Workshops and small factories need one device at the head of a 380 V distribution board that protects both cables and people. We want a residual current moulded case breaker, screwed upright to a panel. It must open all three phases on overload, short circuit or earth leakage; the neutral may run straight through. Supply cables arrive at the top and load cables leave at the bottom. Electricians install it and untrained staff reset and test it, so it must open even while someone holds the handle on. The air is indoor and dry, from -5 to 40 °C. We expect to sell 100,000 a year.

| Need | Target or limit |
|---|---|
| Duty | 100 A continuous, 380 V, 50 Hz, to IEC 60947-2 |
| Short circuit | breaks 5 kA |
| Impulse | 6 kV |
| Overload, over the whole temperature range | holds 105 A; trips at 130 A within 2 h; at once at 1,000 A |
| Leakage | holds 15 mA; trips at 30 mA within 0.1 s |
| Life | 10,000 operations |
| Handle | 50 N at most to work; survives 100 N at its stops |
| Test button | 10 N at most |
| Touch protection | IP20 |
| Heat at 100 A | 30 W at most |
| Size with handle | 135 wide, 260 high, 95 mm deep at most |
| Mass | 1.8 kg at most |
| Cables | 35 mm² lugs for M6: hole 6.4, palm 17, barrel 12.5 mm |
| Panel | four M4 screws, 58 mm apart across, 201 mm up |
| Making cost | US$20 at most |

**Design reasoning**

**What the brief loads onto the design**

1. Three cases size most pieces: 100 A for ever, 5 kA for a few milliseconds, and springs that must close three contacts 10,000 times. A fourth, 30 mA of leakage, carries almost no energy and needs help to trip anything.

**Four lanes between the panel screws**

2. The terminals set the pitch. A lug needs a pocket 17.7 mm wide, and a panel screw's 8.8 mm well stands between two pockets. At 29 mm pitch that leaves walls of (29 - 17.7 - 8.8)/2 = 1.25 mm. A pitch of 32 mm would make the case 132 mm wide, and the wells, fixed 58 mm apart, would then cut into the inner pockets. Four lanes make a case 120 mm wide.

3. One mechanism sits over the middle pole and turns a crossbar for all three. Three linked mechanisms would triple the hardened pieces, against the cost limit. The price is some twist in the crossbar at the outer poles. The mechanism is live with its pole, so the bakelite crossbar and the glass-filled trip bar and handle insulate it.

**Opening 5 kA**

4. Each copper arm, 3 mm thick, carries a silver tin oxide tip. Open, the nearest edges of the tips are about 11 mm apart. A bare gap offers the arc only one pair of electrode drops, about 20 V. Six steel plates split it into seven arcs, about 140 V per pole. Gas leaves behind the chute through vents at the supply end, away from the hand, and tongues on the cover shield the terminals.

5. The crossbar travels 4.4° past touch. At the tip, 38 mm out, that is 0.077 × 38 = 2.9 mm of overtravel, less the pins' play, to load the contact springs and allow for wear.

**A snap the hand cannot slow**

6. Two pairs of 17.1 mm links form a toggle. Moving the handle to ON, 18° past its middle position, carries the main springs past the upper pivot, and the knee snaps just past straight onto a stop. Direct drive from the handle would let a slow hand draw an arc.

7. Each main spring has 1.25 mm wire, 5.05 mm mean diameter and 13 coils: 80,000 × 1.25⁴/(8 × 5.05³ × 13) = 14.6 N/mm. If the handle reaches ON before the knee moves, the stretch is 6.4 mm, so each spring pulls about 93 N.

8. The upper links hang on a cradle, so releasing it opens the contacts even with the handle held. At that 93 N per spring, the links press the cradle with about 190 N at 12 mm from its pivot. The latch, 28.5 mm out, holds 190 × 12/28.5 = 80 N. On a flat ledge, at a friction of 0.2, it would take 16 N to drag off, while an armature can push with only a few newtons. The ledge therefore slopes and throws the latch off by itself; a sear holds the latch's toe, and the trip bar moves only the sear. Cradle, latch and sear are case hardened 16MnCr5 for their sliding edges.

9. A 100 N push at the handle's top bends the lever's 7.4 × 1.5 mm tongue over 20 mm: 100 × 20/2.8 = 710 MPa. Mild steel would yield, and so would C45 in its common tempered state, at about 490 MPa. The lever is therefore C45 to be hardened further; its hardness has still to be specified.

**Overload sensing that ignores the weather**

10. A plain bimetal must hold 105 A at 40 °C and trip at 130 A at -5 °C. Heating goes with current squared, so it would have to run 45/(1.69 - 1.10) = 76 K above the air at 100 A. An oil dashpot inside a series coil senses ampere-turns instead; temperature changes mainly its delay. A short circuit pulls the armature in at once.

11. The coil is 4.5 mm copper wire, 15.9 mm² and about 210 mm long: 0.23 mΩ, or 2.3 W cold per pole. That spends about a quarter of the heat limit in the three coils.

**Leakage and its test**

12. All four conductors pass through one nanocrystalline ring. Its output could work only a delicate relay, which would need its own stored energy to move the sear. A small board fires a solenoid from the load-side mains instead. Opening the breaker ends the pulse.

13. The test button sends 219 V/3,300 Ω = 66 mA from phase to neutral outside the ring, about twice the trip level.

**Making 100,000 a year**

- Base: compression-moulded BMC, for heat and arcs. Its side walls are about 3 mm, which helps the mass.
- Crossbar: compression-moulded bakelite.
- Cover: clear polycarbonate, 2 mm walls. Shields: ABS. Handle and button: glass-filled PA6. All are injection moulded with draft; openings lean 3° or more where mould halves shut on each other.
- Frames (S355, 1.2 mm), links, carriers, yokes and arc plates (DC01): stamped and zinc plated.
- Straps and arms: stamped copper, silver plated.
- Pins: cold headed C10C, but brass in the yokes. Springs and series coils: formed wire.
- Rear sheet and chute cheeks: die-cut vulcanised fibre.
- Bought: screws, nuts, washers, clips, solder tag, test resistor and lug sleeves.

One shield serves both ends, one strap serves five terminals, and all three poles share their arms, carriers and trips. This serves the cost limit.

**Assembly, works first**

1. Solder the tips; fill and seal the dashpots; build the three trips.
2. Rivet the studs into the loose frames. Build cradle, latch and toggle, with the main springs on its knee, between the frames. Then fit the lever, hook the springs to it and add the outer poles.
3. In an open jig, weld the braids, thread the four leads through the ring and weld them to the flat straps.
4. Put nuts and line straps in the base, lower in the works, and screw them down from behind. Fit the trip screws, then weld the phase leads to the coil terminals above them.
5. Fit solenoid, board and test parts, and solder their wires.
6. Drop in the chutes, push on the handle, and fit the cover with its button.
7. Glue on the rear sheet, add terminal hardware and shields, test, and pack with eight lug sleeves.

**Check against the brief**

- 100 A duty to IEC 60947-2: to be tested, temperature rise first.
- 5 kA: to be tested.
- 6 kV: to be tested. At the end screws the rear sheet has only 3.2 mm of glued margin. Should the glue fail, the air path from a sunk screw head to the panel is still 4 + 3.2 + 1 = 8.2 mm, where 6 kV needs 5.5 mm.
- Overload: missed, as a trip is not sure. Holding 105 A is not shown either: the core is estimated to creep from about 115 A, so the scatter of its spring and of the coil's pull has to be worked out, then tested from -5 to 40 °C. Estimates are a trip in about a minute at 130 A and at once from 550 to 750 A, but the armature's estimated 19 to 21 N mm may only just match the sear's worst 19 N mm. The sear must release at well under 19 N mm, yet hold against knocks. The ledge's slope, the sear's bite and its spring have to be worked out together, then tested.
- Leakage: missed when L1 or L3 is dead, as the trip needs both alive and supply from the top. With both alive it is to be tested; estimated threshold 22 mA. Board and solenoid must draw on all four conductors and work with one phase left, which costs three wires, diodes and a new coil. To be worked out are a coil that pulls on 219 V yet stands 380 V, diodes that survive the impulse, and paths for the wires clear of the arcs.
- Opening with the handle held: to be tested; estimated gap about 7 mm.
- 10,000 operations: to be tested. Spring hooks see 93 × 2.5/0.19 = 1,220 MPa in bending, and about 1,500 MPa with the hook's curvature, the weakest point for life. The wire's grade has to be chosen and its fatigue worked out first; if it falls short, the springs must change.
- Handle: estimated 33 N at worst, on reset; to be tested. The 100 N push is also to be tested.
- Test button: met by calculation, about 5 N of the 10 N allowed. Fully pressed, the spring gives 70,000 × 0.6⁴/(8 × 6³ × 9) × 6.5 = 3.8 N, and the leaf adds an estimated 1 N.
- IP20: met by size, from the front and at the ends. Lugs reach out past the shield, so eight sleeves, 1 mm thick, come in the box to cover them from palm to cable; the model's parts do not include them yet. A sleeved barrel is 12.5 + 2 = 14.5 mm across and its top stands 27 mm off the panel; each arch is 28 mm high and 16.3 mm wide at the barrel's middle. An empty arch would let a finger in, so a thin web closes it. The electrician breaks the web out from the panel edge, and the shield then passes over the fitted cable. Sills on the base, 11.5 mm high, fill the slots beneath. The gaps left round a sleeved lug are under 5 mm, too small for the 12 mm test finger.
- Heat: estimated 25 W; to be tested.
- Size: met, 120 × 236 × 85 mm within 135 × 260 × 95 mm.
- Mass: met, about 1.4 kg by estimate against 1.8 kg.
- Lugs and panel screws: met in size. The 17 mm palm has at least 17.3 mm of pocket, and the panel holes stand 2 × 29 = 58 mm apart across and 236 - 2 × 17.5 = 201 mm up. Over a lug about 4 mm thick, the M6 × 12 terminal screw fills only about 4 mm of its 5.2 mm nut, so the tightening torque is to be tested.
- Cost: not costed; shared pieces, stampings and mouldings serve it, but materials, tools and labour have to be priced against the US$20 before release.

Two dangers remain. The handle can reach OFF with a welded contact, so it does not prove isolation: that need is missed. The crossbar must stop the lever short of OFF while any pole is shut. To be worked out are a stop that still lets the lever pass the point where the knee snaps back, its strength against the hand, and the crossbar's twist when an outer pole is the welded one. This stop, the easier sear and the leakage trip's new supply are not yet in the model that follows; all three hold up its release. The 2 W test resistor takes 14.5 W while the button is down, and survives only because the breaker opens. It is therefore a flameproof fusible one; whether it outlasts a trip yet burns out safely if none comes is to be tested.

design.py (build123d, millimetres) builds the pieces and their assembly, and ends with product, the parts list, where each made piece names the folder of its shop programs. Its other words: bodies: what moves as one, the first standing still; joins: how the copies of a body hold; joints: a tree, each at 0 in the pose drawn; flexible: thin and springy; stops: copies that meet at the end of a range; loops: pins that close a linkage; followers: pushed along until they touch; springs: their two ends; order: each copy with the way it comes from, and how far; show: about six seconds of the product at work; stands: false if it is held, hung or bolted down; mounted: what a wall, door or bench holds; in_place: wound, tied or threaded where it sits; limbs: a latch, tab or flap that bends as part of its piece; yearly: how many are made in a year; spec: the ratings, loads, sizes and flows of such a product; tools: tool points with their payload; harnesses: wires and cables with their ends, holds and runs, cut to length; fills: oil, gas, sand, potting or vacuum in a vessel, not drawn. Part 1 of 2:

FILE: design.py
from math import acos, asin, atan2, cos, degrees, hypot, radians, sin, sqrt, tau

from build123d import *


# Pieces are drawn with the breaker on its back: X across, Y toward the supply end, Z out of the panel.
UPRIGHT = Rot(90, 0, 0)
CUT = Mode.SUBTRACT
DRAFT, PLAY = 0.5, 0.1
SHUT_OFF = 3  # the lean of openings where a mould's halves shut on each other

# Case
WIDTH, HEIGHT, PITCH = 120, 236, 29
MID = HEIGHT / 2
BAYS = [(k - 1.5) * PITCH for k in range(4)]
NEUTRAL, POLES, CENTRE = BAYS[0], BAYS[1:], BAYS[2]
PARTITIONS = [-PITCH, 0, PITCH]
WALL, FLOOR, RIM, STEP, FRONT, BEZEL = 2, 3.5, 36, 59, 66, 68.5
BASE_END, COVER_END, ROOM_END, STEP_END, PARTITION_END = 11, 23.5, 26.5, 35.5, 98
ROOM_WIDTH, WELL_Y, WELL_FLOOR = 114.2, 29.5, 46
CROSS_RIBS, SIDE_RIBS = (123.5, 171.5), (72, 101)
SHIELD_TOP, SHIELD_L, SHIELD_EDGE = RIM + WALL, 23, 0.5
PEG_X, PEG_D, PEG_SLOT = 56.2, 4, 5
LABEL, LABEL_Y = (57.5, 43, 0.1), 94
REAR_SHEET = (108, 194, 1)
BARRIER_Y, FIBRE = 114, 1

# Terminals and contacts
TERMINAL_Y, STRAP_W, STRAP_T, STRAP_Z, STRAP_END = 17, 15, 2, 11.5, 33
LUG_HOLE, LUG_W, LUG_END = 6.4, 17, 7.5  # 35 mm2 cable lug for M6, DIN 46235
NUT_AF, NUT_H, WASHER_T, WAVE_T = 10, 5.2, 1.6, 0.5  # ISO 4032, ISO 7089, DIN 137
STRAP_SCREW_Y, LINE_SCREW_Y, LINE_Z, REAR_GRIP, COLLAR_D, COLLAR_H = 28, 198, 9, 3.6, 5, 1.4
TIP_T, TIP_L, ARM_T = 1.5, 7, 3
CONTACT = Vector(181, LINE_Z + STRAP_T + TIP_T)

# Arc chutes
CHUTE_Y, CHUTE_L, CHUTE_W, CHUTE_TOP, CHEEK_Y = 177, 28.5, 16, 43, 5
PLATES, PLATE_Z, PLATE_PITCH, PLATE_T = 6, 16, 4.2, 1.2
TABS, TAB_L, BACK_Z = (12, 22), 3.5, 12.6

# Mechanism: pivots as (Y, Z), angles anticlockwise about X
CROSSBAR, ARM_PIVOT, LOWER_PIVOT = Vector(143, 28), Vector(152.5, 24.5), Vector(167, 24)
LEVER_PIVOT, ANCHOR = Vector(157.5, 31), Vector(156.6, 58.5)
CRADLE_PIVOT, STOP_PIN, UPPER_LATCHED = Vector(169.5, 49), Vector(167.5, 36), Vector(157, 48.8)
LATCH_PIVOT, LATCH_EDGE, LATCH_WEB, NOSE_SLOPE = Vector(143.8, 57), Vector(141, 50.5), 2.4, 15
TRIP_PIVOT, SPRING_HOLE, SPRING_HOLE_D = Vector(139, 43), Vector(145, 41), 1.3
SEAR_ARM, SEAR_BOSS, SEAR_BITE, SEAR_TAIL, TOE = 6, 3.5, 0.8, 1.9, 2.2
BAR_SIDE, BAR_ARM, BAR_LEAN, BAR_END, BAR_PAD = 3, 5.2, 12, 3.5, 0.3
THROW, RESET, LATCHED, OVERSET = 18, 15, 17.5, 19  # of the handle and the cradle
TOUCH, CLOSED, LOCKED = 17.7, 22.1, -75.5  # of the crossbar, and the upper links' heading just past straight
HOOKED, LATCH_REST, LIFTED, RELEASED = 10, 11.3, 7, 22  # of the latch, the sear and the trip bar
SQUARE, BUSH_D, JOURNAL_D, LINK, EYE, BOSS_R, SKIRT_R = 5.5, 10, 4.5, 17.1, 6.2, 3.8, 34
PIN_D, PIN_TAIL, STAY_D, STAY_TAIL, SINK_D, SPACER_D, HEAD_H = 3, 2.2, 3.5, 2.6, 3.5, 4.5, 0.5
CARRIER_T, CRADLE_T, UPPER_T, LOWER_T, FRAME_T, LEVER_T, LATCH_T = 1, 2, 1.5, 1, 1.2, 1.5, 1.2
CHEEK_X = ARM_T / 2 + PLAY
UPPER_X = CRADLE_T / 2 + PLAY
LOWER_X = CHEEK_X + CARRIER_T + PLAY
SPRING_X, FRAME_X = 6.95, 10.2
LEVER_X = FRAME_X + FRAME_T + PLAY
FOOT_Z, FOOT_X, FOOT_SCREWS, CLINCH_HOLE = 9.5, 4.8, (142, 158.5), 4.2
TONGUE_W, TONGUE_L, TONGUE_Y, BRIDGE, KNOB_Y, KNOB_TOP, CARRIER_FRONT = 7.4, 15, 3.9, (25.8, 31.2), 3.25, 84.5, 6.5
WINDOW_Y, WINDOW_L, HOODS, HOOD_R = LEVER_PIVOT.X + KNOB_Y, 32.5, (147.6, 175.2), SKIRT_R + 1.9
BUSH_L = FRAME_X - PLAY - LOWER_X

# Overcurrent trips: the core stays seated at 105 A and creeps home from about 115 A; the armature pulls in without it from about 600 A
DASHPOT_Y, TRIP_SCREW_Y, YOKE_Z, YOKE_T, YOKE_W = 120, 92.5, 21.5, 2, 11
REST_PIN, PIP_Y, PIP_D = Vector(133.1, 39.5), 110, 2.4
HINGE, HINGE_D, HINGE_GAP, ARMATURE_T, PULL_IN, EAR_X = Vector(131, 46.5), 2, 2, 1.6, 11, 6
TUBE_D, TUBE_T, TUBE_L, TUBE_FLOOR, FLANGE_D, CORE_SEAT, CORE_STROKE = 8, 0.4, 34.5, 0.8, 9.8, 16.5, 7
CAP_D, CAP_T, SPIGOT = 11, 1.3, 3.7
TUBE_TOP = HINGE.Y + HINGE_GAP - CAP_T
CORE_Z = TUBE_TOP - TUBE_L + TUBE_FLOOR
COIL_WIRE, COIL_R, COIL_PITCH, COIL_WRAP, COIL_TOP, RISER_Y = 4.5, 7.25, 4.85, 1295, 46, 101.5

# Leakage trip and test circuit
RING, RING_D, RING_BORE, RING_H, RING_SLOT = Vector(-5, 60.5, 23), 33, 18, 17, -42
RING_WALL, RING_ROOM, WINDING_T = 1, 1.45, 0.8
SOLENOID, BOBBIN_L, BOBBIN_D, BOBBIN_CORE, BOBBIN_NOSE = Vector(39.5, 156.5, 48.5), 17, 14, 7.4, 2
BRACKET_T, BRACKET_Z, BRACKET_SCREW, STROKE, ROD_D, CLIP_T = 1.2, 40, (54, 158.5), 2.8, 2.4, 0.3
BOARD_X, BOARD_Y, BOARD = -54, 80, (25, 80, 1.6)
PADS = {"J1": (-9, 33), "J2": (5, 33), "J3": (-9, -21), "J4": (-9, -26)}
BUTTON, BUTTON_TOP, BUTTON_H, BUTTON_TRAVEL, STEM_D, GUIDE_Z = (BAYS[3], 55), 74, 7, 2.5, 4.4, 52
BUTTON_D, GATE_FLAT = 10.6, 0.35
LEAF_Y, LEAF_Z, LEAF_T, LEAF_GAP, LEAF_BEND, TEST_CONTACT = 42, 35, 0.12, 3, 1.9, (BAYS[3], 58)
POST_D, PAN_D, PAN_H, TAG_L, LEAD_D, RESISTOR_END = 6.4, 5.7, 2.5, 6, 0.8, 24


def heading(v):
    return degrees(atan2(v.Y, v.X))


def polar(r, angle):
    return Vector(r * cos(radians(angle)), r * sin(radians(angle)))


def swung(point, pivot, angle):
    return pivot + (Vector(point) - pivot).rotate(Axis.Z, angle)


def knee(lower, upper):
    """Where the toggle links meet, folded toward the load end."""
    return lower + polar(LINK, heading(upper - lower) + degrees(acos((upper - lower).length / 2 / LINK)))


TRIP_BAR = TRIP_PIVOT + polar(BAR_ARM, -90 - BAR_LEAN)
SEAR_WAY = heading(LATCH_PIVOT - TRIP_PIVOT) + degrees(acos(SEAR_ARM / (LATCH_PIVOT - TRIP_PIVOT).length))
UPPER_PIVOT = swung(UPPER_LATCHED, CRADLE_PIVOT, -LATCHED)
KNEE = knee(LOWER_PIVOT, UPPER_PIVOT)
KNEE_ON = UPPER_LATCHED + polar(LINK, LOCKED)
KNEE_STOP = UPPER_PIVOT + Vector(LINK / 2, (EYE + PIN_D) / 2).rotate(Axis.Z, LOCKED - LATCHED)
FOLDED, STRAIGHT = (heading(swung(k, CRADLE_PIVOT, -angle) - UPPER_PIVOT) - heading(KNEE - UPPER_PIVOT)
                    for k, angle in ((knee(LOWER_PIVOT, swung(UPPER_PIVOT, CRADLE_PIVOT, OVERSET)), OVERSET), (KNEE_ON, LATCHED)))

# Coil springs: wire, outside, active coils, free length, fitted length
MAIN_SPRING = (1.25, 6.3, 13, 26.1, (ANCHOR - KNEE).length + PIN_D + 1.25)
CORE_SPRING = (0.2, 3.4, 20, 23.5, TUBE_TOP - SPIGOT - CORE_Z - CORE_SEAT)
PLUNGER_SPRING = (0.3, 3.6, 9, 11, 8.5)
BUTTON_SPRING = (0.6, 6.6, 9, 22, BUTTON_TOP - GUIDE_Z - 2 * WALL)


def both_ends(xs, y):
    return [(x, v) for v in (y, HEIGHT - y) for x in xs]


def row(xs, y):
    return [(x, y) for x in xs]


def flat_straps(y):
    """The four load terminals and the neutral's supply terminal."""
    return both_ends(BAYS, y)[:5]


WELLS = both_ends((-PITCH, PITCH), WELL_Y)
TERMINALS = both_ends(BAYS, TERMINAL_Y)
FRAME_SCREWS = [(CENTRE + s * FOOT_X, y) for s in (-1, 1) for y in FOOT_SCREWS]
STRAP_SCREWS = {STRAP_Z: flat_straps(STRAP_SCREW_Y), LINE_Z: row(POLES, LINE_SCREW_Y)}
REAR_SCREWS = {**STRAP_SCREWS, FOOT_Z: FRAME_SCREWS}
BRACKET_PIPS = [(BRACKET_SCREW[0], BRACKET_SCREW[1] + s * 5.2) for s in (-1, 1)]
CORINGS = [(both_ends([0], TERMINAL_Y + 2), 5.5, 9, RIM - 3), (row(POLES, TRIP_SCREW_Y), 10, 4.5, YOKE_Z - 14)]
CONTACT_POST_Z = LEAF_Z - LEAF_GAP - PAN_H - CLIP_T
RESISTOR = Vector(*TEST_CONTACT, CONTACT_POST_Z) + Vector(-TAG_L, 0, CLIP_T + LEAD_D / 2)


# Features, for use inside a builder

def block(spots, w, l, z0, z1, mode=Mode.ADD, r=0, draft=DRAFT):
    """Drafted pads or pockets, w by l at z0 and narrower at z1; round where l is None."""
    with BuildSketch(*[Plane((x, y, z0), (1, 0, 0), (0, 0, z1 - z0)) for x, y in spots]) as plan:
        Circle(w / 2) if l is None else RectangleRounded(w, l, r) if r else Rectangle(w, l)
    extrude(plan.sketch.faces(), abs(z1 - z0), taper=draft, mode=mode)


def post(spots, d, z0, z1, mode=Mode.ADD, draft=DRAFT):
    block(spots, d, None, z0, z1, mode, draft=draft)


def bore(spots, d, z0, z1):
    post(spots, d, z0, z1, CUT, 0)


def level(z):
    """The edges that lie at height z."""
    return edges().filter_by(Plane.XY).filter_by_position(Axis.Z, z - 0.01, z + 0.01)


def outline(corners, r, holes=()):
    """A blank through corners (u, v) of radius r, or (u, v, own radius), less holes (centre, d)."""
    corners = [(c.X, c.Y) if isinstance(c, Vector) else c for c in corners]
    with BuildSketch() as blank:
        with BuildLine():
            FilletPolyline([c[:2] for c in corners], radius=[(*c, r)[2] for c in corners], close=True)
        make_face()
        for at, d in holes:
            with Locations(at):
                Circle(d / 2, mode=CUT)
    return blank.sketch


def plates(blank, starts, t, origin=Vector(), mode=Mode.ADD):
    """A side-view blank, t thick along X from each start, with its origin on the X axis."""
    extrude([(Plane.YZ.offset(x) * Pos(-origin) * blank).face() for x in starts], t, (1, 0, 0), mode=mode)


def formed(plane, points, t, r, width):
    """Strip of thickness t bent along a centre line, with inside radius r."""
    with BuildSketch(plane) as section:
        with BuildLine():
            FilletPolyline(points, radius=r + t / 2)
        trace(line_width=t)
    extrude(section.sketch, width, plane.z_dir)


def stepped(z, *steps):
    """A round piece from z upward, in steps (diameter, length)."""
    with BuildPart() as piece:
        for d, length in steps:
            post([(0, 0)], d, z, z + length, draft=0)
            z += length
    return piece.part


def tube(d, hole, length):
    with BuildPart() as piece:
        with BuildSketch():
            Circle(d / 2)
            Circle(hole / 2, mode=CUT)
        extrude(amount=length)
    return piece.part


def bent_wire(d, at, way, toward, moves):
    """Wire formed by moves: FEED length, TURN angle, or BEND angle, radius, pitch. Coils rise in pairs of tangent arcs."""
    with BuildPart() as piece:
        with BuildSketch(Plane(at, toward, way)):
            Circle(d / 2)
        with BuildLine():
            for word, amount, *bend in moves:
                if word == "FEED":
                    at = Line(at, at + way * amount) @ 1
                elif word == "TURN":
                    toward = toward.rotate(Axis((0, 0, 0), way), amount)
                else:
                    (r, pitch), axis, n = bend, Axis((0, 0, 0), way.cross(toward)), round(amount / 100)
                    for left in reversed(range(n)):
                        inward = toward.rotate(axis, amount / n)
                        onward = (inward.cross(axis.direction) * tau * r + axis.direction * pitch * bool(left)).normalized()
                        chord = (toward - inward) * r + axis.direction * (pitch * amount / 360 / n)
                        lean = chord.dot(way + onward)
                        reach = chord.length ** 2 / (lean + hypot(lean, (way - onward).length * chord.length))
                        arc = TangentArc(at, at + (chord + (way - onward) * reach) / 2, tangent=way)
                        at, way, toward = TangentArc(arc @ 1, at + chord, tangent=arc % 1) @ 1, onward, inward
        sweep()
    return piece.part


def side(x, point):
    return Vector(x, point.X, point.Y)


# Case

def terminal_mouths():
    """The flared mouths of the terminal pockets, stepping down to each strap and nut"""
    with BuildPart() as mouths:
        block(both_ends(BAYS, BASE_END - 3), LUG_W + 3, 10, RIM, STRAP_Z + 1.5, draft=SHUT_OFF)
        block(TERMINALS, STRAP_W + 0.5, 21, STRAP_Z + 1.5, STRAP_Z, draft=SHUT_OFF)
        block(both_ends(BAYS, BASE_END), 5.5, 6, STRAP_Z, STRAP_Z - NUT_H, draft=SHUT_OFF)
    return mouths.part


def make_base():
    room_top = HEIGHT - ROOM_END
    with BuildPart() as base:
        block([(0, MID)], WIDTH, HEIGHT - 2 * BASE_END, RIM, 0, r=0.8)
        block([(0, MID)], ROOM_WIDTH, room_top - ROOM_END, RIM, FLOOR, CUT, r=2)
        # Walls between the poles, with seats for the crossbar
        block(row(PARTITIONS, (PARTITION_END + room_top + 1) / 2), 2.8, room_top + 1 - PARTITION_END, FLOOR, RIM)
        fillet(level(FLOOR), 1.5)
        for d, length in ((JOURNAL_D + 0.3, 3 * PITCH + 1), (SQUARE + 3, PITCH + 4)):
            with BuildSketch(Plane.YZ.offset(CENTRE + length / 2)):
                with Locations(CROSSBAR):
                    Circle(d / 2)
                    Trapezoid(d + 0.4, 10, 90 - degrees(atan2(0.2, 10)), rotation=180, align=(Align.CENTER, Align.MAX))
            extrude(amount=-length - 1.5, mode=CUT)
        # Chute pockets
        block(row(POLES, room_top - 16), CHUTE_W + 4, 34, FLOOR, LINE_Z)
        for reach, y, length in ((5.3, room_top - 3, 8), (6.7, CHUTE_Y + CHUTE_L + FIBRE + 1.8, 3), (5.3, CHUTE_Y + CHEEK_Y + 1, 5), (6.3, CHUTE_Y + CHEEK_Y - 1.5, 3)):
            block(row(PARTITIONS, y), 2 * reach, length, FLOOR, RIM)
            block([(2 * PITCH - reach / 2, y)], reach, length, FLOOR, RIM)
        # Terminal pockets, deep enough for a lug's barrel to pass under the shield's arch; each strap shuts its nut into a hexagon
        block(flat_straps(STRAP_END - 4), STRAP_W - 1, 9.6, FLOOR, STRAP_Z)
        block(both_ends(BAYS, BASE_END / 2 + 1), STRAP_W, BASE_END, STRAP_Z, 0)  # sills that fill the shield's arches beneath the lugs
        block(TERMINALS, LUG_W + 0.7, 20, RIM, STRAP_Z + 1.5, CUT)
        add(terminal_mouths(), mode=CUT)
        with BuildSketch(*[Plane((x, y, STRAP_Z), (0, 1, 0), (0, 0, -1)) for x, y in TERMINALS]):
            RegularPolygon(NUT_AF / 2 + 0.15, 6, major_radius=False)
        extrude(amount=NUT_H, taper=DRAFT, mode=CUT)
        post(TERMINALS, 7, STRAP_Z, FLOOR - 0.5, CUT)
        # Holes for M4 panel screws, the shields' pegs and the cover screws
        post(both_ends((-PITCH, PITCH), TERMINAL_Y + 0.5), 8.8, RIM, 8, CUT)
        post(both_ends((-PITCH, PITCH), TERMINAL_Y + 0.5), 4.6, 8, 0, CUT)
        bore(both_ends([-PEG_X], TERMINAL_Y), PEG_D, RIM, RIM - 6)
        with BuildSketch(Plane.XY.offset(RIM)), Locations(both_ends([PEG_X], TERMINAL_Y)):
            SlotOverall(PEG_SLOT, PEG_D)  # takes up the scatter of the pegs' distance
        extrude(amount=-6, mode=CUT)
        post(WELLS[:2], 9, FLOOR, RIM)
        post(WELLS, 2.5, RIM, RIM - 11, CUT)
        # Seats for the mechanism, the trips and the sensing ring
        block([(CENTRE, sum(FOOT_SCREWS) / 2)], 22, 31, FLOOR, FOOT_Z)
        block(row(POLES, TRIP_SCREW_Y), YOKE_W + 4.5, 10, FLOOR, YOKE_Z + YOKE_T)
        block(row(POLES, TRIP_SCREW_Y), YOKE_W + 0.3, 12, YOKE_Z + YOKE_T, YOKE_Z, CUT)
        block(row(POLES, TRIP_SCREW_Y + 12), 4, 18, FLOOR, YOKE_Z)
        post(row(POLES, PIP_Y), PIP_D, YOKE_Z, YOKE_Z + YOKE_T)
        post(row(POLES, TRIP_SCREW_Y), 3.3, YOKE_Z, YOKE_Z - 11.5, CUT)
        block([(RING.X, RING.Y)], 18, RING_H + 4.4, FLOOR, 11)
        with Locations(Location(RING, (90, 0, 0))):
            Cylinder(RING_D / 2, RING_H + 0.4, mode=CUT)
        # Guides for the board
        block([(BOARD_X - 0.5, BOARD_Y + s * BOARD[1] / 2) for s in (-1, 1)], 8, 4.4, FLOOR, FLOOR + 14)
        block([(BOARD_X + BOARD[2] / 2, BOARD_Y)], BOARD[2] + 0.3, BOARD[1] + 0.6, FLOOR + 14, FLOOR, CUT)
        # Posts for the test contact, its leaf and the solenoid, whose frame sits on two pips
        block([BRACKET_SCREW], 5, 16, FLOOR, BRACKET_Z)
        post(BRACKET_PIPS, PIP_D, BRACKET_Z, BRACKET_Z + BRACKET_T)
        for spots, z in (([TEST_CONTACT], CONTACT_POST_Z), ([(BUTTON[0], LEAF_Y)], LEAF_Z), ([BRACKET_SCREW], BRACKET_Z)):
            post(spots, POST_D + 0.8, FLOOR, z)
            post(spots, 2.5, z, z - 8.6, CUT)
        # Live screws sink into the back, under the rear sheet
        block([(0, MID)], REAR_SHEET[0] + 0.6, REAR_SHEET[1] + 0.6, 0, REAR_SHEET[2], CUT, r=3)
        for z, spots in REAR_SCREWS.items():
            post(spots, 7.6, 0, z - REAR_GRIP, CUT)
            bore(spots, 3.4, z - REAR_GRIP, z)
        for z, spots in STRAP_SCREWS.items():
            post(spots, COLLAR_D + 0.3, z, z - COLLAR_H - 0.2, CUT)
        for spots, w, l, depth in CORINGS:
            block(spots, w, l, 0, depth, CUT, r=1.5)
    return base.part


def end_wedges(xs, w, z):
    """Wedges in the cover's end walls, from the step down to z. The mould shuts on their leaning backs"""
    with BuildPart() as wedges:
        block(both_ends(xs, COVER_END), w, 10, STEP, z)
        block([(0, MID)], WIDTH, HEIGHT - 2 * ROOM_END, RIM, FRONT, CUT, draft=SHUT_OFF + DRAFT)
    return wedges.part


def cover_openings():
    """The handle's window, whose ends slope down to the skirt, and the vents."""
    with BuildPart() as openings:
        block([(CENTRE, WINDOW_Y)], 12, WINDOW_L + 1, BEZEL, STEP, draft=SHUT_OFF)
        plates(outline([(WINDOW_Y - WINDOW_L / 2, BEZEL), (HOODS[0] + 9, STEP), (HOODS[1] - 1.2, STEP), (WINDOW_Y + WINDOW_L / 2, BEZEL)], 0), [0], PITCH, mode=Mode.INTERSECT)
        add(end_wedges([x + k * 5.5 for x in BAYS for k in (-1, 0, 1)], 2.8, RIM + WALL))
    return openings.part


def make_cover():
    ceiling = FRONT - WALL
    with BuildPart() as cover:
        block([(0, MID)], WIDTH, HEIGHT - 2 * COVER_END, RIM, FRONT, r=1)
        fillet(cover.edges().group_by(Axis.Z)[-1], 0.5)
        block(both_ends([0], STEP_END - 10), WIDTH + 2, 20, FRONT, STEP, CUT)
        fillet(level(STEP).filter_by(Axis.X).sort_by(Axis.Y)[1:3], WALL / 2)
        with BuildPart(mode=CUT):
            block([(0, MID)], WIDTH - 2 * WALL, HEIGHT - 2 * ROOM_END, RIM, ceiling)
            block(both_ends([0], STEP_END + WALL - 10), WIDTH, 20, ceiling, STEP - WALL, CUT)
            fillet(edges().filter_by_position(Axis.Z, RIM + 1, FRONT), WALL / 2)
            add(end_wedges(BAYS, LUG_W, RIM), mode=CUT)
            # Ribs round the inside
            block([(0, y) for y in CROSS_RIBS + SIDE_RIBS], WIDTH, 1.8, ceiling, RIM, CUT)
            fillet(level(ceiling).filter_by_position(Axis.X, -1, 1).sort_by(Axis.Y)[1:-1], WALL / 4)
            block([(0, y) for y in CROSS_RIBS], WIDTH - 10, 4, RIM, ceiling - 3)
            block([(0, y) for y in SIDE_RIBS], WIDTH - 10, 4, RIM, ceiling)
            block([(ROOM_WIDTH / 2 - 2, CROSS_RIBS[0])], 5.8, 4, RIM, RIM + 13)
            block([(CENTRE, CROSS_RIBS[1])], PITCH, 5, RIM, ceiling)
            # Walls between the poles, notched for the crossbar and the trip bar
            with BuildPart(mode=CUT):
                block([(0, MID)], WIDTH, HEIGHT, ceiling, FRONT)
                block(row(PARTITIONS, PARTITION_END + 60), 1.6, 120, ceiling, RIM)
                fillet(level(ceiling).filter_by_position(Axis.Y, MID + 1, HEIGHT - ROOM_END), WALL / 4)
            block([(0, 143)], 70, 20, RIM, 41.5)
            block([(0, 158.5)], 70, 17, RIM, 50)
            # Ribs that hold the chutes down
            block(row([x - (-1) ** k * (CHUTE_W + FIBRE) / 2 for k, x in enumerate(BAYS)], HEIGHT - ROOM_END), 1.6, 14, STEP - WALL, CHUTE_TOP + PLAY, CUT)
            block([(0, HEIGHT - WELL_Y)], PITCH - CHUTE_W - FIBRE, 1.4, STEP - WALL, CHUTE_TOP + PLAY, CUT)
        # Tongues shut the terminals off from the arc gas, which leaves behind the chutes through the vents
        block(both_ends(BAYS, ROOM_END - 0.8), LUG_W, ROOM_END - TERMINAL_Y - LUG_END - 0.4, RIM, STRAP_Z + STRAP_T + 0.3)
        # Screw wells, and grooves between the poles
        post(WELLS, 10.4, STEP - WALL, RIM)
        post(WELLS, 7.6, STEP, WELL_FLOOR, CUT)
        post(WELLS, 6, RIM, WELL_FLOOR - 3, CUT)
        bore(WELLS, 3.4, WELL_FLOOR - 3, WELL_FLOOR)
        block(both_ends((-PITCH, PITCH), COVER_END), 4, 8, STEP, WELL_FLOOR, CUT)
        block(both_ends([0], COVER_END), 6, 3.6, STEP, RIM + WALL, CUT)
        # Raised handle window, with two curved ribs and two hoods that close on the handle's skirt
        block([(CENTRE, WINDOW_Y)], 28, 53.5, FRONT, BEZEL, r=1)
        block([(CENTRE, WINDOW_Y)], 24.2, 49.5, ceiling, BEZEL - 1.5, CUT)
        block(row((CENTRE - 7.8, CENTRE + 7.8), WINDOW_Y), 1.6, 50, BEZEL - 1.5, 50)
        for y in (HOODS[0] - 1.8, HOODS[1] + 1.8):
            block([(CENTRE, y)], 15.6, 3.6, BEZEL - 1.5, 50)
        with Locations(Location(side(CENTRE, LEVER_PIVOT), (0, 90, 0))):
            Cylinder(HOOD_R, 20.2, mode=CUT)
        add(cover_openings(), mode=CUT)
        # Guide tube of the test button
        post([BUTTON], 14.4, FRONT, FRONT + 4)
        post([BUTTON], 13.2, ceiling, ceiling - 1.6)
        post([BUTTON], 10.4, ceiling, GUIDE_Z)
        post([BUTTON], 11.1, FRONT + 4, BUTTON_TOP - BUTTON_H - BUTTON_TRAVEL, CUT)
        post([BUTTON], 7.5, FRONT, GUIDE_Z + WALL, CUT)
        bore([BUTTON], STEM_D + 0.3, GUIDE_Z, GUIDE_Z + WALL)
    return cover.part


def shield_vents():
    with BuildPart() as vents:
        block([(x + k * 4.6, 0) for x in BAYS for k in (-1, 0, 1)], 2.5, 6.4, SHIELD_TOP, SHIELD_TOP - 8, draft=SHUT_OFF)
    return vents.part


def make_terminal_shield():
    """Its walls taper toward the panel, flush with the base's."""
    with BuildPart() as shield:
        block([(0, SHIELD_L / 2)], WIDTH, SHIELD_L, SHIELD_TOP, 0, r=1)
        fillet(level(SHIELD_TOP), SHIELD_EDGE)
        block([(0, BASE_END + 9.6)], WIDTH + 4, 20, 0, RIM, CUT)
        with BuildPart(mode=CUT):
            block(row(BAYS, WALL + 6), PITCH - 1.3, 12, 0, RIM)
            fillet(edges().filter_by_position(Axis.Z, 1, SHIELD_TOP), WALL / 2)
        # Cable arches that clear a sleeved lug, each with a thin web to break out, and vents
        with BuildSketch(Plane.XZ.offset(1)):
            with Locations(row(BAYS, 0)):
                add(outline([(-8.5, 0, 0), (8.5, 0, 0), (8, 28), (-8, 28)], 7.9))
        extrude(amount=-WALL - 2, mode=CUT)
        block(row(BAYS, 1.2), LUG_W + 0.6, 0.8, 28.4, STRAP_Z + 0.5)
        add(shield_vents(), mode=CUT)
        # Fins and pegs
        block(row((-33, 0, 33), SHIELD_L / 2), 1.8, SHIELD_L - 1.4, SHIELD_TOP, STEP)
        fillet(shield.edges(Select.LAST).filter_by(Axis.Y).group_by(Axis.Z)[0], WALL / 4)
        fillet(shield.edges().filter_by(Axis.X).group_by(Axis.Z)[-1], 1.5)
        pegs = row((-PEG_X, PEG_X), TERMINAL_Y)
        post(pegs, PEG_D - PLAY, RIM, RIM - 5.5)
        for w, l in ((PEG_D + 0.25, 0.6), (0.6, PEG_D + 0.25)):  # crush ribs
            block(pegs, w, l, RIM, RIM - 4.5)
    return shield.part


def sheet(w, l, t, r):
    with BuildPart() as piece:
        block([(0, 0)], w, l, 0, t, r=r, draft=0)
    return piece.part


def make_label():
    return sheet(*LABEL, 0.6)


def make_rear_sheet():
    return sheet(*REAR_SHEET, 3)


def make_barrier():
    with BuildPart() as barrier:
        plates(outline([(0, -31), (20, -31), (20, -1), (30, -1), (30, 12), (0, 12)], 0.6), [-FIBRE], FIBRE)
    return barrier.part


# Current path

def tapped_collar(y, z):
    """Drawn down out of a strap, to give an M3 screw more than its diameter of thread"""
    post([(0, y)], COLLAR_D, z, z - COLLAR_H, draft=0)
    bore([(0, y)], 3, z - COLLAR_H, z + STRAP_T)


def make_terminal_strap():
    start, end, x = BASE_END - TERMINAL_Y, STRAP_END - TERMINAL_Y, STRAP_W / 2
    with BuildPart() as strap:
        extrude(outline([(-x, start), (x, start), (x, end), (-x, end)], 1.5, [((0, 0), LUG_HOLE)]), STRAP_T, (0, 0, 1))
        tapped_collar(STRAP_SCREW_Y - TERMINAL_Y, 0)
    return strap.part


def make_line_strap():
    y, drop, t = HEIGHT - TERMINAL_Y, LINE_Z - STRAP_Z, STRAP_T
    joggle = TERMINAL_Y - ROOM_END - 1.1
    with BuildPart() as strap:
        formed(Plane.YZ.offset(-STRAP_W / 2), [(TERMINAL_Y - BASE_END, t / 2), (joggle, t / 2), (joggle - 3.5, drop + t / 2), (CONTACT.X - 5 - y, drop + t / 2)], t, 0.8 * t, STRAP_W)
        bore([(0, 0)], LUG_HOLE, 0, t)
        tapped_collar(LINE_SCREW_Y - y, drop)
    return strap.part


def make_fixed_tip():
    return sheet(TIP_L, TIP_L + 1, TIP_T, 0.5)


def make_moving_tip():
    return sheet(ARM_T + 1, TIP_L, TIP_T, 0.5)


ARM_FRONT = STOP_PIN.Y - STAY_D / 2


def make_contact_arm():
    seat = [swung(CONTACT + Vector(u, TIP_T), CROSSBAR, TOUCH) for u in (4.5, -4.5)]
    tail = CROSSBAR.Y - SQUARE / 2
    with BuildPart() as arm:
        plates(outline([(139, 17.5), (139, tail), (147, tail), (150, 29), (155, 29, 5), (165, ARM_FRONT, 5), (186.5, ARM_FRONT), *seat, (172, 26.2, 5), (164.5, 26.2, 3), (156, 18.5, 5)],
                       1.5, [(ARM_PIVOT, PIN_D - 0.05)]), [-ARM_T / 2], ARM_T, ARM_PIVOT)
    return arm.part


def make_carrier():
    x, front, nose = CHEEK_X + CARRIER_T / 2, CARRIER_FRONT - CARRIER_T / 2, LOWER_PIVOT - CROSSBAR
    with BuildPart() as carrier:
        formed(Plane.XZ.offset(-30), [(-x, -10), (-x, front), (x, front), (x, -10)], CARRIER_T, 0.6, 40)
        plates(outline([(-5, 8, 0), (3.5, 8, 0), (3.5, 4.5, 0.5), (6.5, 0.5), (nose.X + 3.4, nose.Y + 3.3, 3), (nose.X + 3.4, nose.Y - 3.3, 3), (-5, nose.Y - 3)], 2,
                       [(ARM_PIVOT - CROSSBAR, PIN_D + 2 * PLAY), (nose, PIN_D + 2 * PLAY)]), [-5], 10, mode=Mode.INTERSECT)
        Box(10, SQUARE, SQUARE, mode=CUT)
    return carrier.part


def make_crossbar():
    with BuildPart() as bar:
        Box(3 * PITCH - 5, SQUARE, SQUARE, rotation=(45, 0, 0))
        Cylinder(JOURNAL_D / 2, 3 * PITCH + 0.6, rotation=(0, 90, 0))
    return bar.part


def make_bush():
    journal = 2.9
    with BuildPart() as bush:
        add(stepped(0, (BUSH_D, BUSH_L - 2), (13, 2), (BUSH_D, journal)))
        block([(0, 0)], SQUARE + 0.3, SQUARE + 0.3, BUSH_L + journal, 3, CUT)
        block([(0, 0)], SQUARE - 0.05, SQUARE - 0.05, 3, 0, CUT, draft=0)  # grips the crossbar
    return bush.part


def contact_spring_wire():
    """A double torsion spring: tails on the crossbar's bushes, coils on the arm pin, bridge over the arm."""
    d, r, pitch, corner, x = 1.1, 2.4, 1.15, 2.2, LOWER_X + 0.6
    bush, bridge = CROSSBAR - ARM_PIVOT, Vector(173, ARM_FRONT + d / 2) - ARM_PIVOT
    tail = heading(bush) - degrees(asin((r + (BUSH_D + d) / 2) / bush.length))
    leg = heading(bridge) + degrees(asin(r / bridge.length))
    wrap, reach = 900 + leg - tail, sqrt(bridge.length ** 2 - r ** 2) - corner
    return d, side(x, polar(r, tail + 90) + polar(8, tail)), side(0, polar(-1, tail)), side(0, polar(1, tail - 90)), [
        ("FEED", 8), ("BEND", wrap, r, pitch), ("FEED", reach), ("TURN", -90), ("BEND", 90, corner, 0), ("FEED", 2 * (x + pitch * wrap / 360 - corner)),
        ("BEND", 90, corner, 0), ("FEED", reach), ("TURN", 90), ("BEND", wrap, r, -pitch), ("FEED", 8)]


def make_contact_spring():
    return bent_wire(*contact_spring_wire())


# Arc chute

def make_arc_plate(blank=False):
    """Its tabs pass through the cheeks and are spread."""
    x, out, tab, spread = CHUTE_W / 2, CHUTE_W / 2 + FIBRE, TAB_L / 2, TAB_L / 2 + 0.4
    edge = [(x, tab, 0), (out + HEAD_H * spread / tab, tab, 0.3)] if blank else [(x, tab, 0), (out, tab, 0), (out, spread, 0), (out + HEAD_H, spread, 0.3)]
    half = [(1.5, 22.5, 1.4), (1.5, 17.5, 2), (4.5, 11, 3), (4.5, 0), (x, 0), *[(u, y - s * v, r) for y in TABS for s in (1, -1) for u, v, r in edge[::s]], (x, CHUTE_L)]
    with BuildPart() as plate:
        extrude(outline(half + [(-u, *rest) for u, *rest in half[::-1]], 1), PLATE_T, (0, 0, 1))
    return plate.part


def make_chute_cheek():
    with BuildPart() as cheek:
        with BuildSketch(Plane.YZ):
            add(outline([(CHEEK_Y, LINE_Z), (CHUTE_L + 0.2, LINE_Z), (CHUTE_L + 0.2, CHUTE_TOP), (CHEEK_Y + 3.5, CHUTE_TOP), (CHEEK_Y, CHUTE_TOP - 5)], 0.5))
            with Locations([(y, PLATE_Z + k * PLATE_PITCH + PLATE_T / 2) for y in TABS for k in range(PLATES)]):
                Rectangle(TAB_L + PLAY, PLATE_T + PLAY, mode=CUT)
        extrude(amount=FIBRE)
    return cheek.part


def make_chute_back():
    with BuildPart() as back:
        with BuildSketch():
            RectangleRounded(CHUTE_W + 2 * FIBRE, CHUTE_TOP - BACK_Z, 0.5)
            with Locations((0, 3)), GridLocations(7, 6.5, 2, 3):  # gas vents
                Circle(1.6, mode=CUT)
        extrude(amount=FIBRE)
    return back.part


# Mechanism

def stud_heads(hand):
    """Where the lever's and the latch's studs are riveted flush, and the way each head faces."""
    return (side(hand * FRAME_X, LEVER_PIVOT), (-hand, 0, 0)), (side(hand * (FRAME_X + FRAME_T), LATCH_PIVOT), (hand, 0, 0))


def frame_plate(hand):
    on = [swung(LEVER_PIVOT + Vector(TONGUE_Y + LEVER_T / 2 - PLAY, r - 1.3), LEVER_PIVOT, -THROW) for r in BRIDGE[::-1]]
    reset = swung(ANCHOR, LEVER_PIVOT, RESET)
    ray = heading(reset - LEVER_PIVOT)
    off, peak = (reset + polar(PIN_D / 2, ray + 90) + polar(r, ray) for r in (-2.5, 4))
    y0, y1, knuckle, x = FOOT_SCREWS[0] - 4.5, FOOT_SCREWS[1] + 4.5, FOOT_Z + 4, FRAME_X + FRAME_T / 2
    rest, released = TRIP_BAR.X - (BAR_SIDE / 2 + 0.1 if hand < 0 else 6), swung(TRIP_BAR, TRIP_PIVOT, RELEASED).X + BAR_SIDE / 2 + 0.08
    with BuildPart() as plate:
        plates(outline([(y0, knuckle, 0), (y1, knuckle, 0), (y1, 24, 3), (171.5, 33, 3), (175, 47, 3), (175, 56.5, 2), *on, (LEVER_PIVOT.X, 56.3, 9), off,
                        (peak.X, peak.Y, 1.5), (140.5, peak.Y, 2.5), (134.2, 47, 3), (134.2, 24, 3), (y0, 20, 3)], 0.7,
                       [(CROSSBAR, BUSH_D + 0.25), (SPRING_HOLE, SPRING_HOLE_D), *[(p, STAY_TAIL + PLAY) for p in (TRIP_PIVOT, CRADLE_PIVOT, STOP_PIN)]]),
               [hand * x - FRAME_T / 2], FRAME_T)
        with Locations([Plane(point, z_dir=way) for point, way in stud_heads(hand)]):
            CounterSinkHole((PIN_TAIL + PLAY) / 2, SINK_D / 2, counter_sink_angle=90)
        # The left window stops the trip bar at both ends; the right one is open to let it in
        plates(outline([(rest, TRIP_BAR.Y - 2.3), (released, TRIP_BAR.Y - 2.3), (released, TRIP_BAR.Y + 2), (rest, TRIP_BAR.Y + 2)], 0.7), [-PITCH / 2], PITCH, mode=CUT)
        formed(Plane.XZ.offset(-y1), [(hand * x, knuckle), (hand * x, FOOT_Z + FRAME_T / 2), (hand * 0.3, FOOT_Z + FRAME_T / 2)], FRAME_T, 1, y1 - y0)
        bore([(hand * FOOT_X, y) for y in FOOT_SCREWS], CLINCH_HOLE, FOOT_Z, FOOT_Z + FRAME_T)
    return plate.part


def make_left_frame():
    return frame_plate(-1)


def make_right_frame():
    return frame_plate(1)


def make_handle_lever():
    """Its forks rock on the frame's studs, where the main springs hold them."""
    x, t, (low, high) = LEVER_X + LEVER_T / 2, LEVER_T, BRIDGE
    knuckle, shoulder = TONGUE_Y - 2 * t, sqrt(SKIRT_R ** 2 - (TONGUE_Y + t / 2) ** 2)
    with BuildPart() as lever:
        formed(Plane.XY.offset(low), [(-x, knuckle - PLAY), (-x, TONGUE_Y), (x, TONGUE_Y), (x, knuckle - PLAY)], t, 1.5 * t, high - low)
        with BuildSketch(mode=Mode.PRIVATE) as leg:
            add(outline([(knuckle, high, 0), (-5.5, high, 3), (-5.5, 19, 9), (-4.2, -3.5), (4.2, -3.5), (4.2, 4, 5), (knuckle, low - 3, 3)], 1, [(ANCHOR - LEVER_PIVOT, PIN_D + PLAY)]))
            SlotCenterPoint((0, -4), (0, 0), PIN_D + PLAY, mode=CUT)
        plates(leg.sketch, [LEVER_X, -LEVER_X - t], t)
        barb = [(TONGUE_W / 2 + u, SKIRT_R + TONGUE_L - v, r) for u, v, r in ((0, 2.5, 0), (0.15, 2.5, 0), (-0.2, 0.5, 0.5))]  # bites into the handle
        half = [(TONGUE_W / 2 + 1.2, high, 0), (TONGUE_W / 2 + 1.2, shoulder), (TONGUE_W / 2, shoulder, 0), *barb]
        extrude(Plane.XZ.offset(t / 2 - TONGUE_Y) * outline(half + [(-u, *rest) for u, *rest in half[::-1]], 0.6), t, (0, 1, 0))
    return lever.part


def make_handle():
    """Its skirt stays under both hoods of the window from ON to reset, and keeps a finger 8 mm from the live lever."""
    with BuildPart() as handle:
        with BuildSketch(Plane.YZ):
            Circle(SKIRT_R + 1.5)
            Circle(SKIRT_R + 0.04, mode=CUT)
        extrude(amount=10, both=True)
        block([(0, 2.4)], 19.6, 47.8, 20, 40, Mode.INTERSECT)
        block([(0, KNOB_Y)], 10.4, 6.2, SKIRT_R + 0.5, KNOB_TOP - LEVER_PIVOT.Y, r=1.6)
        fillet(handle.edges().group_by(Axis.Z)[-1], 1.3)
        block([(0, TONGUE_Y)], TONGUE_W + 0.3, LEVER_T + 0.3, SKIRT_R - 1, SKIRT_R + TONGUE_L - 3, CUT)
        block([(0, TONGUE_Y)], TONGUE_W, LEVER_T, SKIRT_R - 1, SKIRT_R + TONGUE_L, CUT, draft=0)
    return handle.part


def make_cradle():
    """The anchor pin rides up the horn to reset it. Its rim holds the latch open until the sloping ledge has passed under; its tail lands on the stop pin."""
    halfway, reset, beyond = (swung(swung(ANCHOR, LEVER_PIVOT, k * RESET), CRADLE_PIVOT, -k * OVERSET) for k in (0.5, 1, 1.4))
    tip, tail = reset + polar(1, heading(beyond - halfway)), STOP_PIN + polar(STAY_D / 2, 15)
    hook = swung(LATCH_EDGE, LATCH_PIVOT, HOOKED)
    ledge = [swung(hook + polar(u, NOSE_SLOPE), CRADLE_PIVOT, -LATCHED) for u in (2, -5)]
    back, top = CRADLE_PIVOT + Vector(BOSS_R, BOSS_R), UPPER_PIVOT.Y + 3.6
    with BuildPart() as cradle:
        with BuildSketch(mode=Mode.PRIVATE) as blank:
            add(outline([tail + polar(2.2, 105), tail - polar(1, 105), (back.X, STOP_PIN.Y + 0.2, 1.5), (back.X, back.Y, 3), (162, top, 5), (ANCHOR.X, top, 0), (tip.X, tip.Y, 0),
                         *ledge, (136, LATCH_EDGE.Y - 2, 0), (145, LATCH_EDGE.Y - 2, 5), (159.5, 39.8, 3)], 0.6,
                        [(CRADLE_PIVOT, STAY_D + PLAY), (UPPER_PIVOT, PIN_D + PLAY), (KNEE_STOP, PIN_D - 0.05)]))
            SlotArc(Edge.make_three_point_arc(ANCHOR, reset, beyond), PIN_D, mode=CUT)
            with Locations(CRADLE_PIVOT):
                Circle((LATCH_EDGE - CRADLE_PIVOT).length, mode=Mode.INTERSECT)
            for corner, r in ((ledge[1], 0.15), (LATCH_EDGE, 0.8), (tip, 0.4)):
                fillet(blank.vertices().sort_by_distance(corner)[0], r)
        plates(blank.sketch, [-CRADLE_T / 2], CRADLE_T, CRADLE_PIVOT)
    return cradle.part


def toggle_link(t, knee_hole):
    with BuildPart() as link:
        with BuildSketch(Plane.YZ):
            SlotCenterPoint((LINK / 2, 0), (0, 0), EYE)
            Circle((PIN_TAIL + PLAY) / 2, mode=CUT)
            with Locations((LINK, 0)):
                Circle(knee_hole / 2, mode=CUT)
        extrude(amount=t)
    return link.part


def make_upper_link():
    """Lands on the cradle's knee stop just past straight; on a trip that stop drives the knee back and the contacts open."""
    return toggle_link(UPPER_T, PIN_D - 0.05)


def make_lower_link():
    return toggle_link(LOWER_T, PIN_D + PLAY)


def on_sear(u, v, *radius):
    """A corner measured from the trip bar's pivot, along the sear's arm and across it."""
    corner = TRIP_PIVOT + Vector(u, v).rotate(Axis.Z, SEAR_WAY)
    return corner.X, corner.Y, *radius


def make_latch():
    """Drawn open. Its web hooks over the cradle's ledge, which throws it off, greased or dry, unless the sear holds its toe."""
    t, x, web, e = LATCH_T, FRAME_X - PLAY - LATCH_T / 2, LATCH_EDGE.X - LATCH_T / 2, 2.8
    knuckle, (y, z, _) = web - 2 * t, LATCH_PIVOT
    toe = [swung(on_sear(SEAR_ARM - u, v), LATCH_PIVOT, -HOOKED) for u, v in ((0, -1.6), (0, 0), (TOE, -0.2), (TOE, -1.6))]
    with BuildPart() as latch:
        formed(Plane.XY.offset(LATCH_EDGE.Y - z), [(-x, knuckle - 1 - y), (-x, web - y), (x, web - y), (x, knuckle - 1 - y)], t, 1.5 * t, LATCH_WEB)
        plates(outline([(knuckle, LATCH_EDGE.Y, 0), (knuckle, z - e, 0.6), (y + e, z - e, 2.7), (y + e, z + e, 2.7), (y - 2.2, z + e, 3), (knuckle - 3.2, z - 2, 3),
                        *[(p.X, p.Y, r) for p, r in zip(toe, (0.8, 0.15, 0.3, 0.8))]], 0.8, [(LATCH_PIVOT, PIN_D + PLAY)]), [x - t / 2, -x - t / 2], t, LATCH_PIVOT)
    return latch.part


def make_sear():
    """A pawl with a tail that the trip bar pushes. It rides on the open latch's toe, and drops behind it on reset."""
    face, tip = BAR_SIDE / 2, -BAR_ARM - 1.3
    tail = [swung(TRIP_PIVOT + Vector(p), TRIP_PIVOT, -BAR_LEAN) for p in ((face, -2), (face, tip), (face + SEAR_TAIL, tip), (face + SEAR_TAIL, 0))]
    tooth = [on_sear(2, 0.5), on_sear(SEAR_ARM, 0.5, 0.3), on_sear(SEAR_ARM, -SEAR_BITE, 0.15), on_sear(SEAR_ARM + 2, -SEAR_BITE), on_sear(SEAR_ARM + 1.5, 2.9, 1), on_sear(0, 2.9)]
    with BuildPart() as sear:
        with BuildSketch(mode=Mode.PRIVATE) as blank:
            add(outline(tail + tooth, 0.5))
            with Locations(TRIP_PIVOT):
                Circle(SEAR_BOSS)
                Circle((STAY_D + PLAY) / 2, mode=CUT)
        plates(blank.sketch, [0], LATCH_T, TRIP_PIVOT)
    return sear.part


def make_trip_bar():
    """Hangs on its pin by two ears, the left one beside the sear."""
    x, t, neck = FRAME_X - PLAY, 1.8, BAR_SIDE / 2
    with BuildPart() as bar:
        with BuildSketch(Plane.YZ), Locations((0, -BAR_ARM)):
            RectangleRounded(BAR_SIDE, BAR_SIDE, 1)
        extrude(amount=PITCH + BAR_END, both=True)
        # A pad for the armature furthest from the sear makes up the ears' play
        with BuildSketch(Plane.YZ.offset(PITCH)), Locations((-BAR_PAD / 2, -BAR_ARM)):
            RectangleRounded(BAR_SIDE + BAR_PAD, BAR_SIDE, 1)
        extrude(amount=BAR_END, both=True)
        plates(outline([(-neck, -BAR_ARM, 0), (neck, -BAR_ARM, 0), (3.2, 0), (2.2, 3.1), (-2.2, 3.1), (-3.2, 0)], 2, [((0, 0), STAY_D + 2 * PLAY)]), [LATCH_T + PLAY - x, x - t], t)
        block([(SOLENOID.X - CENTRE, 0)], 5, BAR_SIDE, -BAR_ARM, 8, draft=0)  # finger for the solenoid
    return bar.part


def return_spring_wire(d, tip, hand):
    """Coiled round the trip bar's pin, with one leg hooked into the frame."""
    r, corner, start, pitch = 2.25, 1, 3.8, d + 0.05
    hook = SPRING_HOLE + Vector(0, (SPRING_HOLE_D - d) / 2) - TRIP_PIVOT
    first, last = heading(tip) - degrees(asin(r / tip.length)), heading(hook) + degrees(asin(r / hook.length))
    wrap = 1620 + last - first
    return d, side(hand * start, tip), side(0, polar(-1, first)), side(0, polar(1, first - 90)), [
        ("FEED", sqrt(tip.length ** 2 - r ** 2)), ("BEND", wrap, r, hand * pitch), ("FEED", sqrt(hook.length ** 2 - r ** 2) - corner),
        ("TURN", hand * 90), ("BEND", 90, corner, 0), ("FEED", LEVER_X - start - corner - pitch * wrap / 360)]


def latch_spring_wire():
    return return_spring_wire(0.5, LATCH_EDGE + Vector(-LATCH_T - 0.25, 1.6) - TRIP_PIVOT, 1)


def sear_spring_wire():
    """Its free leg is cranked to lie behind the sear's tail."""
    d, crank, corner = 0.35, 4.8, 1
    _, tip, way, _, ((_, leg), *moves) = return_spring_wire(d, Vector((BAR_SIDE + d) / 2 + SEAR_TAIL, -BAR_ARM).rotate(Axis.Z, LIFTED - BAR_LEAN), -1)
    return d, tip - Vector(crank + corner, 0), Vector(1, 0), way, [("FEED", crank), ("BEND", 90, corner, 0), ("FEED", leg - corner), ("TURN", 90), *moves]


def make_sear_spring():
    return bent_wire(*sear_spring_wire())


def make_latch_spring():
    return bent_wire(*latch_spring_wire())

def spun(d, grip, blank):
    """Steps of a pin's tail through a plate, with its head spun over or still standing."""
    return [(d, grip + HEAD_H * 1.5 ** 2)] if blank else [(d, grip), (1.5 * d, HEAD_H)]


def shoulder_pin(d, half, tail):
    return stepped(-half - sum(length for _, length in tail), *tail[::-1], (d, 2 * half), *tail)


def make_frame_pin(blank=False):
    return shoulder_pin(STAY_D, FRAME_X, spun(STAY_TAIL, FRAME_T, blank))


def make_upper_pin(blank=False):
    return shoulder_pin(PIN_D, UPPER_X, spun(PIN_TAIL, UPPER_T, blank))


def make_lower_pin(blank=False):
    return shoulder_pin(PIN_D, LOWER_X, spun(PIN_TAIL, LOWER_T, blank))


def make_lever_stud(blank=False):
    """Riveted flush into the loose frame plate."""
    sink = (SINK_D - PIN_TAIL) / 2
    with BuildPart() as stud:
        add(stepped(-1.6, (PIN_D, 1.6), (PIN_TAIL, FRAME_T + 0.7 * sink * blank)))
        if not blank:
            post([(0, 0)], SINK_D, FRAME_T, FRAME_T - sink, draft=45)
    return stud.part


def make_anchor_pin(blank=False):
    half = LEVER_X + LEVER_T
    return stepped(-half - HEAD_H, (1.5 * PIN_D, HEAD_H), *spun(PIN_D, 2 * half, blank))


def plain_pin(d, length):
    with BuildPart() as pin:
        Cylinder(d / 2, length)
        chamfer(pin.edges().filter_by(GeomType.CIRCLE), 0.25)
    return pin.part


def make_knee_pin():
    return plain_pin(PIN_D, 18)


def make_knee_stop():
    return plain_pin(PIN_D, 6)


def make_arm_pin():
    return plain_pin(PIN_D, 15)


def make_spacer():
    return tube(SPACER_D, STAY_D + PLAY, FRAME_X - UPPER_X)


def coil_spring(wire, outside, coils, free, fitted):
    return tube(outside, outside - 2 * wire, fitted)


def make_main_spring():
    wire, outside, *_, fitted = MAIN_SPRING
    with BuildPart() as spring:
        add(coil_spring(*MAIN_SPRING))
        with Locations((0, 0, (wire + PIN_D) / 2), (0, 0, fitted - (wire + PIN_D) / 2)):  # the eyes of its hooks
            Cylinder(PIN_D / 2, outside + 1, rotation=(90, 0, 0), mode=CUT)
    return spring.part


# Overcurrent trip

def make_yoke():
    """Two uprights carry the flux to the armature's ears, so that no iron holds its tail back."""
    t, foot, screw, x, neck = YOKE_T, Vector(DASHPOT_Y, YOKE_Z), TRIP_SCREW_Y - DASHPOT_Y, EAR_X + YOKE_T / 2, 4.5
    front, heel, back, knuckle, top = HINGE.X - 3, HINGE.X + 1.8, REST_PIN.X + 2.2, YOKE_Z + 2 * t, HINGE.Y + 3
    with BuildPart() as yoke:
        half = [(YOKE_W / 2, screw - 5), (YOKE_W / 2, screw + 6), (neck, screw + 8), (neck, -7), (7.3, -3, 4), (7.3, 3, 3), (neck, 6), (neck, front - DASHPOT_Y, 0)]
        extrude(outline(half + [(-u, *rest) for u, *rest in half[::-1]], 1, [((0, 0), TUBE_D + PLAY), ((0, screw), 4.5), ((0, PIP_Y - DASHPOT_Y), PIP_D + PLAY)]), t, (0, 0, 1))
        formed(Plane.XZ.offset(DASHPOT_Y - heel), [(-x, 2 * t), (-x, t / 2), (x, t / 2), (x, 2 * t)], t, t / 2, heel - front)
        plates(outline([(front, knuckle, 0), (heel, knuckle, 0), (heel, REST_PIN.Y - 8), (back, REST_PIN.Y - 3), (back, top), (front, top)], 2,
                       [(p, HINGE_D - 0.05) for p in (HINGE, REST_PIN)]), [EAR_X, -EAR_X - t], t, foot)
    return yoke.part


def make_armature():
    """Drawn pulled in. At rest its soft tail lies on a brass pin, and is bent there on the test bench to set the air gap and so the tripping current."""
    t, x, z, neck = ARMATURE_T, EAR_X - 2 * PLAY - ARMATURE_T / 2, HINGE_GAP + ARMATURE_T / 2, 3.3
    back, pole = REST_PIN.X - HINGE.X + (HINGE_D + t) / 2, DASHPOT_Y - HINGE.X
    corner = (back - z * sin(radians(PULL_IN))) / cos(radians(PULL_IN))
    with BuildPart() as armature:
        half = [(5.5, pole - 5.5, 5.4), (5.5, -4.4), (neck, -4.4), (neck, -3, 0)]
        extrude(Pos(0, 0, HINGE_GAP) * outline(half + [(-u, *rest) for u, *rest in half[::-1]], 0.7), t, (0, 0, 1))
        formed(Plane.YZ.offset(-neck), [(-3, z), (corner, z), swung((back, -10.5), Vector(), PULL_IN)], t, t / 2, 2 * neck)
        formed(Plane.XZ.offset(-2), [(-x, -2.5), (-x, z), (x, z), (x, -2.5)], t, t / 2, 4.6)
        Cylinder(HINGE_D / 2 + PLAY / 2, 2 * EAR_X, rotation=(0, 90, 0), mode=CUT)
    return armature.part


def make_yoke_pin():
    return plain_pin(HINGE_D, 2 * (EAR_X + YOKE_T))


def armature_spring_wire():
    """One leg on the rest pin, the other under the armature."""
    d, r, leg = 0.3, 1.45, 8.5
    pin, tip = REST_PIN - HINGE, swung((-4.2, HINGE_GAP - d / 2), Vector(), -PULL_IN)
    first, last = heading(pin) - degrees(asin((r + (HINGE_D + d) / 2) / pin.length)), heading(tip) + degrees(asin(r / tip.length))
    return d, side(-0.8, polar(r, first + 90) + polar(leg, first)), side(0, polar(-1, first)), side(0, polar(1, first - 90)), [
        ("FEED", leg), ("BEND", 1260 + last - first, r, 0.35), ("FEED", sqrt(tip.length ** 2 - r ** 2))]


def make_armature_spring():
    return bent_wire(*armature_spring_wire())


def make_dashpot_tube(d=TUBE_D, length=TUBE_L):
    with BuildPart() as cup:
        add(stepped(0, (d, length - TUBE_T), (FLANGE_D, TUBE_T)))
        bore([(0, 0)], TUBE_D - 2 * TUBE_T, TUBE_FLOOR, length)
        fillet(cup.edges().filter_by(GeomType.CIRCLE).sort_by(Axis.Z)[:2], 0.8)
    return cup.part


def make_pole_cap(blank=False):
    """Its rim is spun under the tube's flange, on a bead of sealant."""
    rim = TUBE_T + (1 if blank else 0.5)
    with BuildPart() as cap:
        add(stepped(-rim, (CAP_D, rim + CAP_T)))
        bore([(0, 0)], FLANGE_D + PLAY * blank, 0, -rim if blank else -TUBE_T)
        bore([(0, 0)], FLANGE_D - 1.1, 0, -rim)
        add(stepped(-SPIGOT, (TUBE_D - 2 * TUBE_T - PLAY, SPIGOT)))
    return cap.part


def make_dashpot_core():
    length = CORE_SEAT + CORE_SPRING[4] - CORE_STROKE
    with BuildPart() as core:
        add(stepped(0, (TUBE_D - 2 * TUBE_T - 2 * PLAY, length)))
        chamfer(core.edges().sort_by(Axis.Z)[0], 0.9)
        bore([(0, 0)], CORE_SPRING[1] + 0.3, CORE_SEAT, length)
    return core.part


def make_core_spring():
    return coil_spring(*CORE_SPRING)


def make_coil_sleeve():
    return tube(2 * COIL_R - COIL_WIRE - 0.4, TUBE_D + PLAY, COIL_TOP + 0.2 - YOKE_Z - YOKE_T)
